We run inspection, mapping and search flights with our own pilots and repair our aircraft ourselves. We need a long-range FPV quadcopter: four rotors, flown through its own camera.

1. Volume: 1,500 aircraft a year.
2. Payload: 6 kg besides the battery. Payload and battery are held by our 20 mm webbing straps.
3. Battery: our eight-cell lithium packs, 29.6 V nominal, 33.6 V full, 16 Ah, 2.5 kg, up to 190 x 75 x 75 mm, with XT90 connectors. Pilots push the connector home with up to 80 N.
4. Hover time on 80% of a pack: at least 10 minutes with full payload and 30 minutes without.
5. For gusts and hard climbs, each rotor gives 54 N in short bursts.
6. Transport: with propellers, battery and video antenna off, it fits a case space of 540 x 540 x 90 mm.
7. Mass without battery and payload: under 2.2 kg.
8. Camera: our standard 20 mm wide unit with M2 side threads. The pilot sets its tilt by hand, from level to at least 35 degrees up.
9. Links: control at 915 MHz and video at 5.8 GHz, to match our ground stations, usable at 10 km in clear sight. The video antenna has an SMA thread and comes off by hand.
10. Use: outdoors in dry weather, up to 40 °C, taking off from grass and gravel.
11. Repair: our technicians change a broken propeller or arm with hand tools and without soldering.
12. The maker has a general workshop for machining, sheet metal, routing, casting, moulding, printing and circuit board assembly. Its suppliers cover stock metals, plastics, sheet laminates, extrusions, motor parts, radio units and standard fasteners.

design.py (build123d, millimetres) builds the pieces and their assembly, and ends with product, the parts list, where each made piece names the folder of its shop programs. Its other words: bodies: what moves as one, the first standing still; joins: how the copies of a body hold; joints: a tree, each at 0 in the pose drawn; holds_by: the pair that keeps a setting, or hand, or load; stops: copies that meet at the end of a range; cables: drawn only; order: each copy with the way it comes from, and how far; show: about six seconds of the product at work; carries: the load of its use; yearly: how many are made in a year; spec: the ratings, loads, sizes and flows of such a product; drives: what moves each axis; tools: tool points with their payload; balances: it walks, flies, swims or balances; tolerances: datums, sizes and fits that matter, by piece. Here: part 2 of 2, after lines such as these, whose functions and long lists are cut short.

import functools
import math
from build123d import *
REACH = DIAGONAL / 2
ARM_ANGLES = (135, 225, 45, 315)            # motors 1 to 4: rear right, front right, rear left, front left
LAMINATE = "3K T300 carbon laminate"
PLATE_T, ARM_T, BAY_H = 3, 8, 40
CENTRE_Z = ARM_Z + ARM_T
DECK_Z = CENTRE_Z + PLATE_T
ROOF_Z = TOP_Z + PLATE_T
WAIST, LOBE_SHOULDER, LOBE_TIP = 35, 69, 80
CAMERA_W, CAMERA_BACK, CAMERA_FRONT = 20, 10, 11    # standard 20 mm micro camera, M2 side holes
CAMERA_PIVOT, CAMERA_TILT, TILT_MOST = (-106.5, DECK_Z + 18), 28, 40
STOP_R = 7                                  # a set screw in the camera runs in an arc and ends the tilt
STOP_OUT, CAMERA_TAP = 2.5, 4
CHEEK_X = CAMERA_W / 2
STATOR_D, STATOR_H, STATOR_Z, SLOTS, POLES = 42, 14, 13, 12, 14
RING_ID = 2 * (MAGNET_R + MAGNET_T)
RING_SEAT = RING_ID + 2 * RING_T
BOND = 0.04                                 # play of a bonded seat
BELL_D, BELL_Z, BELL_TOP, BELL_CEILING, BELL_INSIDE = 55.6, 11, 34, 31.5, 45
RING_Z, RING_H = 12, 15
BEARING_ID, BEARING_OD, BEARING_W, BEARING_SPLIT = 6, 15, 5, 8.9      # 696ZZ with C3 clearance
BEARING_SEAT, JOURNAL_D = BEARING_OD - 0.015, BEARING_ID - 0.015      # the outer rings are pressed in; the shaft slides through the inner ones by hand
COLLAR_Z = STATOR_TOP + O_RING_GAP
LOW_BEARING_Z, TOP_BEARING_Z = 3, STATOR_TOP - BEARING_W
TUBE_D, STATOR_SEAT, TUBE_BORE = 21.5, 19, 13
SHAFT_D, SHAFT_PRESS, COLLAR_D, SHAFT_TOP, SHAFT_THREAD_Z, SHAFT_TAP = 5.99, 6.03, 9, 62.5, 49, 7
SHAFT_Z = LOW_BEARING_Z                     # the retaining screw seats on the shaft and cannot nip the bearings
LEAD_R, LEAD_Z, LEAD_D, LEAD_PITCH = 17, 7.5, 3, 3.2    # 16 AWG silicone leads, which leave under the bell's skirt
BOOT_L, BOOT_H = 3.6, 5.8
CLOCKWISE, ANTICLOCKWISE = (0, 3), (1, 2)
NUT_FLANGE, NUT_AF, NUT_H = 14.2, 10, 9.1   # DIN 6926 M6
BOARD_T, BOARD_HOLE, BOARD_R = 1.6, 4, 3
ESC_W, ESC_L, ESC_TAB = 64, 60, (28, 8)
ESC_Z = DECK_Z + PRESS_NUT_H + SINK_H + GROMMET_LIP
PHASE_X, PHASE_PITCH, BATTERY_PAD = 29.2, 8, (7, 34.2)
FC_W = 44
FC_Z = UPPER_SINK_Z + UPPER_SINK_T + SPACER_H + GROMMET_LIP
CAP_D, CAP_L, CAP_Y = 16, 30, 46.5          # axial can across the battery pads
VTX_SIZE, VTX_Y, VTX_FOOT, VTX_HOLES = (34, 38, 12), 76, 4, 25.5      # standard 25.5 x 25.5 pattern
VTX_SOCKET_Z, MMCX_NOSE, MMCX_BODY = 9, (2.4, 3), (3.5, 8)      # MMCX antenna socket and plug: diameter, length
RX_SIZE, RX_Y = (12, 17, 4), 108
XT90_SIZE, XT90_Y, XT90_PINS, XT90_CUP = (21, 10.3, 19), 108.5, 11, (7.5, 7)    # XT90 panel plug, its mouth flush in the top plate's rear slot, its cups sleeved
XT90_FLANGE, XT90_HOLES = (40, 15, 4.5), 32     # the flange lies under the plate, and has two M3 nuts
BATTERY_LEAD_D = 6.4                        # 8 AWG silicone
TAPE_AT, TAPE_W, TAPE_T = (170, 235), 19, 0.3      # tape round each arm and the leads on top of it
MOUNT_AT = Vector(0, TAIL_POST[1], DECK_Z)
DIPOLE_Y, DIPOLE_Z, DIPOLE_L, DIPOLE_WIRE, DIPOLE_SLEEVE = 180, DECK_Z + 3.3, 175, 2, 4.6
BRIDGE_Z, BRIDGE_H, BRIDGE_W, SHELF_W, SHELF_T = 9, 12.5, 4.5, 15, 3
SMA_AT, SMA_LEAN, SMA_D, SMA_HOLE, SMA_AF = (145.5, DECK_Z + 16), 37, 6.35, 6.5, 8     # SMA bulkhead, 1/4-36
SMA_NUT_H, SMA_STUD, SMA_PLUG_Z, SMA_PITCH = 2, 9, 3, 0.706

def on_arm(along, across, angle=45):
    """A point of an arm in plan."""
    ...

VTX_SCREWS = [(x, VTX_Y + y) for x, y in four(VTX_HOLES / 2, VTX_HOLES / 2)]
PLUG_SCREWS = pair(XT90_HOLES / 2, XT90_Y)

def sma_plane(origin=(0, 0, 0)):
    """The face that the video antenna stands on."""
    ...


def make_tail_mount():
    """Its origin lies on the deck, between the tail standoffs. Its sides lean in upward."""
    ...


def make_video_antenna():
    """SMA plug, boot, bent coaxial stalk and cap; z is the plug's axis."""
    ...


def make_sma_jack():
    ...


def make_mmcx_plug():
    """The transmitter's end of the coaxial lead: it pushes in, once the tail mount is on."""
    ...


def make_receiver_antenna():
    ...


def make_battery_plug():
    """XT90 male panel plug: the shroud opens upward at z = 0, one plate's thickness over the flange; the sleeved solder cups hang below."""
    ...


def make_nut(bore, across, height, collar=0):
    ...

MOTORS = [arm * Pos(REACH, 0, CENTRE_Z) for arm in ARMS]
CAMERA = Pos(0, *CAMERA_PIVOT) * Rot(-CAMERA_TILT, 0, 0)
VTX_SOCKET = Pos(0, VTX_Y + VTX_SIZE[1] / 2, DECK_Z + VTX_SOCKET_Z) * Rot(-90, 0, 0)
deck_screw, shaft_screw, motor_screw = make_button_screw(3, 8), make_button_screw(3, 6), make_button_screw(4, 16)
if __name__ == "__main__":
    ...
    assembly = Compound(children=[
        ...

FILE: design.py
        Pos(MOUNT_AT) * make_tail_mount(),  # Tail mount-1
        Pos(0, XT90_Y, ROOF_Z) * make_battery_plug(),  # Battery plug-1
        *[Pos(x, y, ROOF_Z) * deck_screw for x, y in PLUG_SCREWS],  # Plug screw, thread lock
        VTX_SOCKET * make_mmcx_plug(),  # MMCX plug-1
        sma_plane().location * make_sma_jack(),  # SMA jack-1
        sma_plane().location * make_nut(SMA_D, SMA_AF, SMA_NUT_H),  # SMA nut-1
        sma_plane().location * make_video_antenna(),  # Video antenna-1
        Pos(0, DIPOLE_Y, DIPOLE_Z) * make_receiver_antenna(),  # Receiver antenna-1
    ])


# ================================================================ product
def copies(name, count, first=1):
    return [f"{name}-{n}" for n in range(first, first + count)]


def thread(d, pitch, start, end, male=False):
    return {"male": male, "d": d, "pitch": pitch, "from": list(start), "to": list(end)}


def put(names, way=None, travel=0):
    names = [names] if isinstance(names, str) else names
    return {"put": names, "from": list(way), "travel": travel} if way else {"put": names}


def cable(d, colour, *points):
    """points: (place, direction) on the frame, or (place, direction, body)."""
    return {"d": d, "finish": f"{colour} rubber", "through": [[p[2] if len(p) > 2 else "frame", list(p[0]), list(p[1])] for p in points]}


ABOVE, BELOW = (0, 0, 1), (0, 0, -1)
LEFT, RIGHT, AFT, AHEAD = (1, 0, 0), (-1, 0, 0), (0, 1, 0), (0, -1, 0)
SMA_OUT = tuple(sma_plane().z_dir)
SMA_IN = tuple(-sma_plane().z_dir)
PROP_OF = ["CW propeller-1", "CCW propeller-1", "CCW propeller-2", "CW propeller-2"]
NUMBERS = (1, 2, 3, 4)


def magnets(n):
    return copies("Magnet", POLES, POLES * (n - 1) + 1)


def tapes(n):
    return copies("Lead tape", len(TAPE_AT), len(TAPE_AT) * (n - 1) + 1)


def rotor_body(n):
    return [f"{name}-{n}" for name in ("Rotor bell", "Flux ring", "Motor shaft", "Shaft O-ring", "Shaft washer", "Shaft screw, thread lock", "Propeller nut")] \
        + magnets(n) + copies("Bearing inner ring", 2, 2 * n - 1) + [PROP_OF[n - 1]]


def motor_joins(n):
    return [[f"Flux ring-{n}", f"Rotor bell-{n}", "glue"], [f"Motor shaft-{n}", f"Rotor bell-{n}", "press"], [f"Stator core-{n}", f"Motor base-{n}", "glue"],
            *[[m, f"Flux ring-{n}", "glue"] for m in magnets(n)],
            *[[b, f"Motor base-{n}", "press"] for b in copies("Bearing outer ring", 2, 2 * n - 1)],
            *[[c, f"Arm-{n}", "glue"] for c in tapes(n)],
            [f"Press nut-{n}", "Base plate-1", "press"], [f"Press nut-{n + 4}", "Centre plate-1", "press"]]


def motor_steps(n):
    """The finished rotor is balanced to G6.3, with putty between its magnets, and then slides into the bearings."""
    bearing = lambda k: [f"Bearing outer ring-{k}", f"Bearing inner ring-{k}"]
    return [{"group": f"rotor {n}", "steps": [put(f"Rotor bell-{n}"), put(f"Flux ring-{n}", BELOW, 20), put(magnets(n), BELOW, 20), put(f"Motor shaft-{n}", BELOW, 55),
                                              put(f"Shaft O-ring-{n}", BELOW, 28)]},
            {"group": f"motor {n}", "steps": [put(f"Motor base-{n}"), put(bearing(2 * n - 1), BELOW, 12), put(bearing(2 * n), ABOVE, 10),
                                              put([f"Stator core-{n}", f"Stator winding-{n}"], ABOVE, 22), put(f"@rotor {n}", ABOVE, 32),
                                              put(f"Shaft washer-{n}", BELOW, 6), put(f"Shaft screw, thread lock-{n}", BELOW, 12)]},
            put(f"@motor {n}", ABOVE, 10), put(f"Landing foot-{n}", BELOW, 10), put(copies("Motor screw, thread lock", 4, 4 * n - 3), BELOW, 18), {"put": tapes(n), "in_place": "wound"}]


def phase_lead(angle, k):
    """From the winding, under the bell's skirt, along the top of the arm and over the centre plate to its pad; k is -1, 0 or 1"""
    sx, sy = (math.copysign(1, v) for v in on_arm(1, 0, angle))
    at = lambda u, v, z: (sx * on_arm(u, v)[0], sy * on_arm(u, v)[1], z)
    side, lying, inward = k * LEAD_PITCH, LEAD_D / 2 + 0.1, at(-1, 0, 0)
    pad = (sx * PHASE_X, sy * (1.5 + k) * PHASE_PITCH, ESC_Z + BOARD_T + LEAD_D / 2)
    return cable(LEAD_D, "black", (at(REACH - LEAD_R - BOOT_L / 2, side, CENTRE_Z + LEAD_Z), inward),
                 *[(at(r, side, CENTRE_Z + lying), inward) for r in (TAPE_AT[1] + TAPE_W / 2 + 2, TAPE_AT[0], LOBE_TIP + 25)],
                 (at(LOBE_TIP - 2, side, DECK_Z + lying + 0.5), at(-1, 0, 0.1)),
                 ((pad[0] + sx * (12 - 4.5 * k), pad[1] + sy * (15 - 4 * k), pad[2] - 3), (0, -sy, 0.3)), (pad, (-0.8 * sx, -0.6 * sy, 0)))


def battery_lead(side, colour):
    """From the side of a solder cup, round the transmitter's fan and over the capacitor, to the speed controller"""
    z = ROOF_Z - XT90_SIZE[2] - XT90_CUP[1] / 2
    return cable(BATTERY_LEAD_D, colour, ((side * XT90_PINS / 2, XT90_Y - XT90_CUP[0] / 2, z), AHEAD), ((side * 13, VTX_Y, z + 3.5), AHEAD),
                 ((side * 10, VTX_Y - VTX_SIZE[1] / 2, z + 3), (-0.2 * side, -1, -0.1)), ((side * BATTERY_PAD[0], BATTERY_PAD[1], ESC_Z + BOARD_T + BATTERY_LEAD_D / 2), (0, -1, -0.8)))


def capacitor_leg(side, colour):
    """The can's own 1 mm wire, sleeved, to the underside of a battery pad"""
    z = DECK_Z + CAP_D / 2
    return cable(1.4, colour, ((side * CAP_L / 2, CAP_Y, z), (side, 0, 0)), ((side * (CAP_L / 2 + 4.5), CAP_Y - 5, z), AHEAD),
                 ((side * (BATTERY_PAD[0] + 4), BATTERY_PAD[1] + 1, ESC_Z - 0.7), (-side, 0, 0)))


# Supply rails
#   battery, 8 cells, 29.6 V (33.6 V full), 65 A in a hover with payload, 90 A lasting, 185 A for 2 s: XT90 plug, two 8 AWG leads, capacitor, speed controller
#   motors 1 to 4: one 80 A bridge each on the speed controller, 28 A at rated and 58 A at peak torque, three 16 AWG leads; back EMF in place of an encoder, braked electrically
#   limits, set in the speed controller's processors, which all read the battery's voltage and the shunts:
#     full throttle is 23.5 V at the motor (70% duty on a full pack), which gives 9000 rpm, 54 N and 58 A with these propellers;
#     after 2 s over the plug's 90 A, or at 110 C on the board, the duty is cut back (90 A gives 7100 rpm and 135 N in all)
#   warning: each motor's heating, summed from its current, goes by telemetry to the flight controller, which writes a warning
#     into the video picture above the heat of a lasting 28 A; the throttle is not cut
#   10 V, 0.3 A and 3.3 V, 0.1 A, made on the speed controller: gate drivers and their controllers
#   battery, 1 A, through the eight-wire harness with four throttle lines, current and telemetry: flight controller
#   5 V, 1 A, made on the flight controller: camera (three wires), receiver (four wires), and 3.3 V for processor, gyro and barometer
#   12 V, 1 A, made on the flight controller: video transmitter (four wires), then coaxial lead from the MMCX plug to the SMA jack
#   stop: the receiver's disarm channel and its failsafe; the XT90 plug isolates. There is no fuse, as usual in this class; the pilot brings the battery and its straps
def fan(colours, pitch, *points):
    """Signal wires side by side along x, from pin 1; their JST-SH plugs are left undrawn"""
    return [cable(0.9, colour, *[((p[0][0] + pitch * (i - (len(colours) - 1) / 2), *p[0][1:]), *p[1:]) for p in points]) for i, colour in enumerate(colours)]


FC_TOP, VTX_FRONT = FC_Z + BOARD_T + 1, VTX_Y - VTX_SIZE[1] / 2
CAMERA_REAR = CAMERA * Pos(0, CAMERA_BACK, 3)
cables = [
    *[phase_lead(a, k) for a in ARM_ANGLES for k in (-1, 0, 1)],
    battery_lead(1, "red"), battery_lead(-1, "black"),
    capacitor_leg(1, "red"), capacitor_leg(-1, "black"),
    *fan(["red", "black", "yellow", "green", "white", "white", "white", "white"], -1, ((0, -ESC_L / 2 + 1, ESC_Z - 1), AHEAD), ((0, -ESC_L / 2 - 8, ESC_Z + 5), ABOVE), ((0, -FC_W / 2 + 1, FC_Z - 1), AFT)),
    *fan(["red", "black", "yellow"], 1, (tuple(CAMERA_REAR.position), tuple((CAMERA * Pos(0, 1, 0)).position - CAMERA.position), "camera"), ((0, -72, DECK_Z + 8), AFT), ((0, -42, FC_TOP - 1), (0, 1, 0.4)), ((0, -FC_W / 2 + 1, FC_TOP), AFT)),
    *fan(["red", "black", "yellow", "white"], -1, ((0, FC_W / 2 - 1, FC_TOP), AFT), ((0, CAP_Y, DECK_Z + CAP_D + 2), (0, 1, -0.4)), ((0, VTX_FRONT, DECK_Z + 13), (0, 1, -0.3))),
    *fan(["red", "black", "yellow", "green"], 1, ((0, FC_W / 2 - 1, FC_Z - 1), AFT), ((0, 34, FC_Z - 2), AFT), ((4.3, CAP_Y, DECK_Z + CAP_D + 0.5), AFT),
         ((4.3, CAP_Y + CAP_D / 2 + 1, DECK_Z + CAP_D / 2), BELOW), ((4.3, VTX_FRONT + 3, DECK_Z + 1.5), AFT), ((0, RX_Y - RX_SIZE[1] / 2, DECK_Z + 2), AFT)),
    cable(2, "brown", (tuple((VTX_SOCKET * Pos(0, 0, MMCX_BODY[1])).position), AFT), ((-5, 114, DECK_Z + VTX_SOCKET_Z - 1), AFT), ((0, 128, DECK_Z + 5.7), (0.1, 1, -0.15)),
          (tuple(sma_plane().from_local_coords((0, 0, -SHELF_T - 5))), SMA_OUT)),
    cable(1.2, "black", ((0, RX_Y + RX_SIZE[1] / 2, DECK_Z + 2), AFT), ((0, DIPOLE_Y - 13, DIPOLE_Z), AFT)),
]

CARBON = {"material": LAMINATE, "finish": "#2b2b2d plastic"}
STATOR = "wound stator 4214, 12 slots, 450 KV, 33.6 V 60 A"
FPV_CAMERA = "FPV night camera, 1800 lines, 20 mm, 5 V 0.6 W"
product = {
    "name": "Long-range FPV quadcopter",
    "yearly": 1500,
    "pieces": {
        "Centre plate": {"folder": "centre_plate", **CARBON},
        "Base plate": {"folder": "base_plate", **CARBON},
        "Top plate": {"folder": "top_plate", **CARBON},
        "Arm": {"folder": "arm", **CARBON},
        "Camera cheek": {"folder": "camera_cheek", **CARBON},
        "Standoff": {"folder": "standoff", "material": "aluminium 7075-T6", "finish": "aluminium"},
        "Motor base": {"folder": "motor_base", "material": "aluminium 7075-T6", "finish": "#4a4a4d anodised"},
        "Rotor bell": {"folder": "rotor_bell", "material": "aluminium 7075-T6", "finish": "#5a5a5d anodised"},
        "Flux ring": {"folder": "flux_ring", "material": "mild steel S235", "finish": "nickel"},
        "Motor shaft": {"folder": "motor_shaft", "material": "stainless steel 420", "finish": "stainless steel",
                        "threads": [thread(6, 1, (0, 0, SHAFT_THREAD_Z), (0, 0, SHAFT_TOP), True), thread(3, 0.5, (0, 0, SHAFT_Z), (0, 0, SHAFT_Z + SHAFT_TAP))]},
        "CW propeller": {"folder": "cw_propeller", "material": "PA6-GF30", "finish": "#454547 plastic"},
        "CCW propeller": {"folder": "ccw_propeller", "material": "PA6-GF30", "finish": "#454547 plastic"},
        "Tail mount": {"folder": "tail_mount", "material": "TPU", "finish": "#303032 plastic"},
        "Landing foot": {"folder": "landing_foot", "material": "PA6-GF30", "finish": "#454547 plastic"},
        "Speed controller": {"folder": "speed_controller", "material": "FR4", "finish": "black plastic"},
        "Heat sink": {"folder": "heat_sink", "material": "aluminium 6063-T6", "finish": "#202022 anodised"},
        "Upper heat sink": {"folder": "upper_heat_sink", "material": "aluminium 6063-T6", "finish": "#202022 anodised"},
        "Thermal pad": {"bought": "soft silicone thermal gap pad, 7 x 46 x 1, 6 W/mK, insulating", "material": "silicone", "finish": "#55585c rubber", "grams": 1},
        "Flight controller": {"folder": "flight_controller", "material": "FR4", "finish": "black plastic"},
        "Stator core": {"bought": STATOR, "material": "electrical steel M270-35A", "finish": "#2f6b45 paint", "grams": 52},
        "Stator winding": {"bought": STATOR, "material": "copper", "finish": "copper", "grams": 58},
        "Magnet": {"bought": "neodymium arc magnet N52H, 8 x 15 x 2.4", "material": "neodymium", "finish": "nickel", "grams": 2.1},
        "Bearing outer ring": {"bought": "BEARING 696"},
        "Bearing inner ring": {"bought": "BEARING 696"},
        "Shaft O-ring": {"bought": "ORING 6x1.5", "material": "rubber FKM"},
        "Shaft washer": {"bought": "large or penny washer ISO7093 M3, 9 x 0.8, zinc steel", "material": "mild steel", "finish": "zinc steel", "grams": 0.35},
        "Shaft screw, thread lock": {"bought": "ISO7380 M3x6"},
        "Motor screw, thread lock": {"bought": "ISO7380 M4x16", "finish": "blackened steel"},
        "Propeller nut": {"bought": "flanged nylon-insert lock nut M6, DIN 6926", "material": "steel", "finish": "zinc steel", "grams": 4,
                          "threads": [thread(6, 1, (0, 0, 0), (0, 0, NUT_H))]},
        "Press nut": {"bought": "CLINCH M3"},
        "Arm bolt, thread lock": {"bought": "ISO10642 M3x16", "finish": "blackened steel"},
        "Standoff bolt, thread lock": {"bought": "ISO4762 M3x20", "finish": "blackened steel"},
        "Deck screw, thread lock": {"bought": "ISO7380 M3x8", "finish": "blackened steel"},
        "Plug screw, thread lock": {"bought": "ISO7380 M3x8", "finish": "blackened steel"},
        "Top screw, thread lock": {"bought": "ISO10642 M3x8", "finish": "blackened steel"},
        "Stack screw, thread lock": {"bought": "button head stack screw M3 x 45, threaded to the head", "material": "steel", "finish": "blackened steel", "grams": 2.3,
                                     "threads": [thread(3, 0.5, (0, 0, 0), (0, 0, -45), True)]},      # longer than the ISO 7380 series; sold for flight stacks
        "Lock nut": {"bought": "ISO10511 M3", "finish": "blackened steel"},
        "Spacer": {"bought": "round spacer M3 x 3, bore 3.2, outside 6, nylon", "material": "PA6", "finish": "black plastic", "grams": 0.1},
        "Grommet": {"bought": "silicone damping grommet M3, for a 4 mm hole", "material": "silicone", "finish": "black rubber", "grams": 0.15},
        "Lead tape": {"bought": "self-adhesive cloth harness tape, 19 mm", "material": "fabric", "finish": "black rubber", "grams": 0.3},
        "Capacitor": {"bought": "axial hybrid polymer capacitor 720 uF 63 V, 16 x 30, sleeved, 4 mOhm, 28 A ripple", "material": "aluminium", "finish": "black plastic", "grams": 10},
        "Battery plug": {"bought": "XT90 male panel plug with flange and sleeved solder cups, 90 A, for a 29.6 V 16 Ah battery", "material": "PA6", "finish": "black plastic", "grams": 13,
                         "threads": [thread(3, 0.5, (x, 0, -PLATE_T), (x, 0, -PLATE_T - XT90_FLANGE[2])) for x, _ in PLUG_SCREWS]},
        "Video transmitter": {"bought": "5.8 GHz 3 W video transmitter with heat sink and fan, 12 V 11 W", "material": "aluminium", "finish": "#39393b anodised", "grams": 30,
                              "threads": [thread(3, 0.5, (x, y - VTX_Y, 0), (x, y - VTX_Y, 7)) for x, y in VTX_SCREWS]},
        "Receiver": {"bought": "915 MHz control receiver, sleeved, 5 V 0.3 W", "material": "FR4", "finish": "black plastic", "grams": 1.5},
        "Camera": {"bought": FPV_CAMERA, "material": "aluminium", "finish": "#303032 paint", "grams": 10,
                   "threads": [thread(2, 0.4, (side * CHEEK_X, y, 0), (side * (CHEEK_X - CAMERA_TAP), y, 0)) for side in (1, -1) for y in (0, STOP_R)]},
        "Camera lens": {"bought": FPV_CAMERA, "material": "glass", "finish": "#7a3f9a plastic", "grams": 1},
        "Camera washer": {"bought": "ISO7089 M2", "finish": "blackened steel"},
        "Camera screw, thread lock": {"bought": "ISO4762 M2x6", "finish": "blackened steel"},
        "Stop screw, thread lock": {"bought": "ISO4026 M2x6", "finish": "blackened steel"},
        "SMA jack": {"bought": "SMA bulkhead jack on a coaxial lead", "material": "brass", "finish": "gold", "grams": 3,
                     "threads": [thread(SMA_D, SMA_PITCH, (0, 0, -1), (0, 0, SMA_STUD), True)]},
        "MMCX plug": {"bought": "MMCX plug on a coaxial lead, sleeved", "material": "brass", "finish": "black plastic", "grams": 0.6},
        "SMA nut": {"bought": "SMA panel nut 1/4-36", "material": "brass", "finish": "gold", "grams": 0.4, "threads": [thread(SMA_D, SMA_PITCH, (0, 0, 0), (0, 0, SMA_NUT_H))]},
        "Video antenna": {"bought": "5.8 GHz circular-polarised mushroom antenna, SMA, 180 mm", "material": "ABS", "finish": "#3a3a3c plastic", "grams": 18,
                          "threads": [thread(SMA_D, SMA_PITCH, (0, 0, SMA_PLUG_Z), (0, 0, SMA_STUD))]},
        "Receiver antenna": {"bought": "915 MHz T dipole antenna on a coaxial lead", "material": "TPU", "finish": "#303032 plastic", "grams": 4},
    },
    "bodies": {"frame": ["Centre plate-1"], **{f"rotor {n}": rotor_body(n) for n in NUMBERS},
               "camera": ["Camera-1", "Camera lens-1", *copies("Camera screw, thread lock", 2), *copies("Camera washer", 2), *copies("Stop screw, thread lock", 2)]},
    "joins": [*[join for n in NUMBERS for join in motor_joins(n)],
              *[[pad, sink, "glue"] for pad, sink in zip(copies("Thermal pad", 4), ["Heat sink-1"] * 2 + copies("Upper heat sink", 2))],
              ["Capacitor-1", "Centre plate-1", "glue"], ["Receiver-1", "Centre plate-1", "glue"],      # the receiver sits on foam tape
              ["MMCX plug-1", "Video transmitter-1", "press"], ["Receiver antenna-1", "Tail mount-1", "snap"]],
    "joints": [*[{"name": f"motor {n}", "type": "hinge", "on": "frame", "moves": f"rotor {n}", "at": list((at * Pos(0, 0, STATOR_Z)).position), "axis": list(ABOVE)} for n, at in zip(NUMBERS, MOTORS)],
               {"name": "camera tilt", "type": "hinge", "on": "frame", "moves": "camera", "at": [0, *CAMERA_PIVOT], "axis": list(RIGHT),
                "range": [-CAMERA_TILT, TILT_MOST - CAMERA_TILT], "holds_by": ["Camera-1", "Camera cheek-1"]}],
    "stops": [{"joint": "camera tilt", "at": end, "between": ["Stop screw, thread lock-1", "Camera cheek-1"]} for end in (-CAMERA_TILT, TILT_MOST - CAMERA_TILT)],
    "drives": [{"joint": f"motor {n}", "by": [f"Stator core-{n}", f"Rotor bell-{n}"], "rated": 0.6, "peak": 1.2, "speed": 54000} for n in NUMBERS],
    "tools": [{"on": "Top plate-1", "at": [0, 0, ROOF_Z], "payload_kg": 6}],
    "tolerances": {
        "Motor base": {"general": "ISO 2768-mK", "features": [
            *[{"at": [BEARING_SEAT / 2, 0, z + BEARING_W / 2], "size": "JS6", "position": 0.02, "ra": 0.8} for z in (LOW_BEARING_Z, TOP_BEARING_Z)],
            *[{"at": [(TUBE_BORE + BEARING_SEAT) / 4, 0, z], "place": 0.025} for z in (LOW_BEARING_Z + BEARING_W, TOP_BEARING_Z)],
            {"at": [(STATOR_SEAT - BOND) / 2, 0, STATOR_Z + STATOR_H / 2], "size": "js7", "position": 0.03}]},
        "Motor shaft": {"general": "ISO 2768-mK", "features": [
            {"at": [JOURNAL_D / 2, 0, STATOR_Z], "size": "js5", "ra": 0.4}, {"at": [SHAFT_PRESS / 2, 0, BELL_TOP], "size": "js6", "position": 0.01, "ra": 0.4},
            {"at": [JOURNAL_D / 3, 0, SHAFT_Z], "place": 0.025}, {"at": [(JOURNAL_D + COLLAR_D) / 4, 0, COLLAR_Z], "place": 0.025}]},
        "Rotor bell": {"general": "ISO 2768-fH", "features": [
            {"at": [BEARING_ID / 2, 0, BELL_TOP], "size": "H7", "ra": 0.8}, {"at": [RING_SEAT / 2, 0, RING_Z + RING_H / 2], "size": "H7", "position": 0.03}]},
        "Flux ring": {"general": "ISO 2768-fH", "features": [
            {"at": [(RING_SEAT - BOND) / 2, 0, RING_H / 2], "size": "js7"}, {"at": [RING_ID / 2, 0, RING_H / 2], "size": "H8", "position": 0.03}]}},
    "carries": [{"on": ["Top plate-1"], "newtons": 85}],      # payload and a 2.5 kg battery
    "balances": True,
    "cables": cables,
    "order": [
        put("Base plate-1"), put(copies("Press nut", 4), BELOW, 5),
        *[put(f"Arm-{n}", ABOVE, 10) for n in NUMBERS],
        {"group": "deck", "steps": [put("Centre plate-1"), put(copies("Press nut", 4, 5), ABOVE, 5)]}, put("@deck", ABOVE, 10),
        put(copies("Arm bolt, thread lock", 4), ABOVE, 18), put(copies("Stack screw, thread lock", 4), BELOW, 47),
        put(copies("Standoff", 8), ABOVE, 5), put(copies("Standoff bolt, thread lock", 4), BELOW, 22), put(copies("Deck screw, thread lock", 4), BELOW, 10),
        *[step for n in NUMBERS for step in motor_steps(n)],
        put("Heat sink-1", ABOVE, 42), put(copies("Thermal pad", 2), ABOVE, 36),
        {"group": "power board", "steps": [put("Speed controller-1"), put(copies("Grommet", 4), ABOVE, 8)]}, put("@power board", ABOVE, 36),
        put("Capacitor-1", ABOVE, 42),
        *[step for n in (1, 2) for step in ({"group": f"upper sink {n}", "steps": [put(f"Upper heat sink-{n}"), put(f"Thermal pad-{n + 2}", BELOW, 5)]}, put(f"@upper sink {n}", ABOVE, 30))],
        put(copies("Spacer", 4), ABOVE, 22),
        {"group": "control board", "steps": [put("Flight controller-1"), put(copies("Grommet", 4, 5), ABOVE, 8)]}, put("@control board", ABOVE, 25),
        put(copies("Lock nut", 4), ABOVE, 10),
        put("Receiver-1", ABOVE, 42), put("Video transmitter-1", ABOVE, 42), put(copies("Deck screw, thread lock", 4, 5), BELOW, 10),
        {"group": "nose", "steps": [put(["Camera-1", "Camera lens-1"]),
                                    *[put(f"{name}-{n}", way, 8) for name in ("Stop screw, thread lock", "Camera cheek", "Camera washer", "Camera screw, thread lock")
                                      for n, way in ((1, LEFT), (2, RIGHT))]]},
        put("@nose", ABOVE, 45),
        {"group": "tail", "steps": [put("Tail mount-1"), put("SMA jack-1", SMA_IN, 14), put("SMA nut-1", SMA_OUT, 11), put("Receiver antenna-1", BELOW, 10)]},
        put("@tail", ABOVE, 45), put("MMCX plug-1", AFT, 4),
        {"group": "roof", "steps": [put("Top plate-1"), put("Battery plug-1", BELOW, 5), put(copies("Plug screw, thread lock", 2), ABOVE, 10)]},
        put("@roof", ABOVE, 25), put(copies("Top screw, thread lock", 8), ABOVE, 10), put("Video antenna-1", SMA_OUT, 10),
        put(PROP_OF, ABOVE, 27), put(copies("Propeller nut", 4), ABOVE, 13),
    ],
    "show": [{"move": {"camera tilt": -CAMERA_TILT}, "seconds": 0.8}, {"move": {"camera tilt": 0}, "seconds": 0.8},
             {"move": {f"motor {n}": -360 if n - 1 in CLOCKWISE else 360 for n in NUMBERS}, "seconds": 1.4},
             {"move": {f"motor {n}": -3240 if n - 1 in CLOCKWISE else 3240 for n in NUMBERS}, "seconds": 3, "steady": True}],
    "spec": {"grams": 2090, "volts": 29.6, "use": "outdoor",
             "loads": [*[{"on": f"Motor base-{n}", "newtons": 54, "way": list(ABOVE), "at": list(at.position)} for n, at in zip(NUMBERS, MOTORS)],     # full thrust
                       {"on": "Battery plug-1", "newtons": 80, "way": list(BELOW), "at": [0, XT90_Y, ROOF_Z]}]},      # plugging in
}
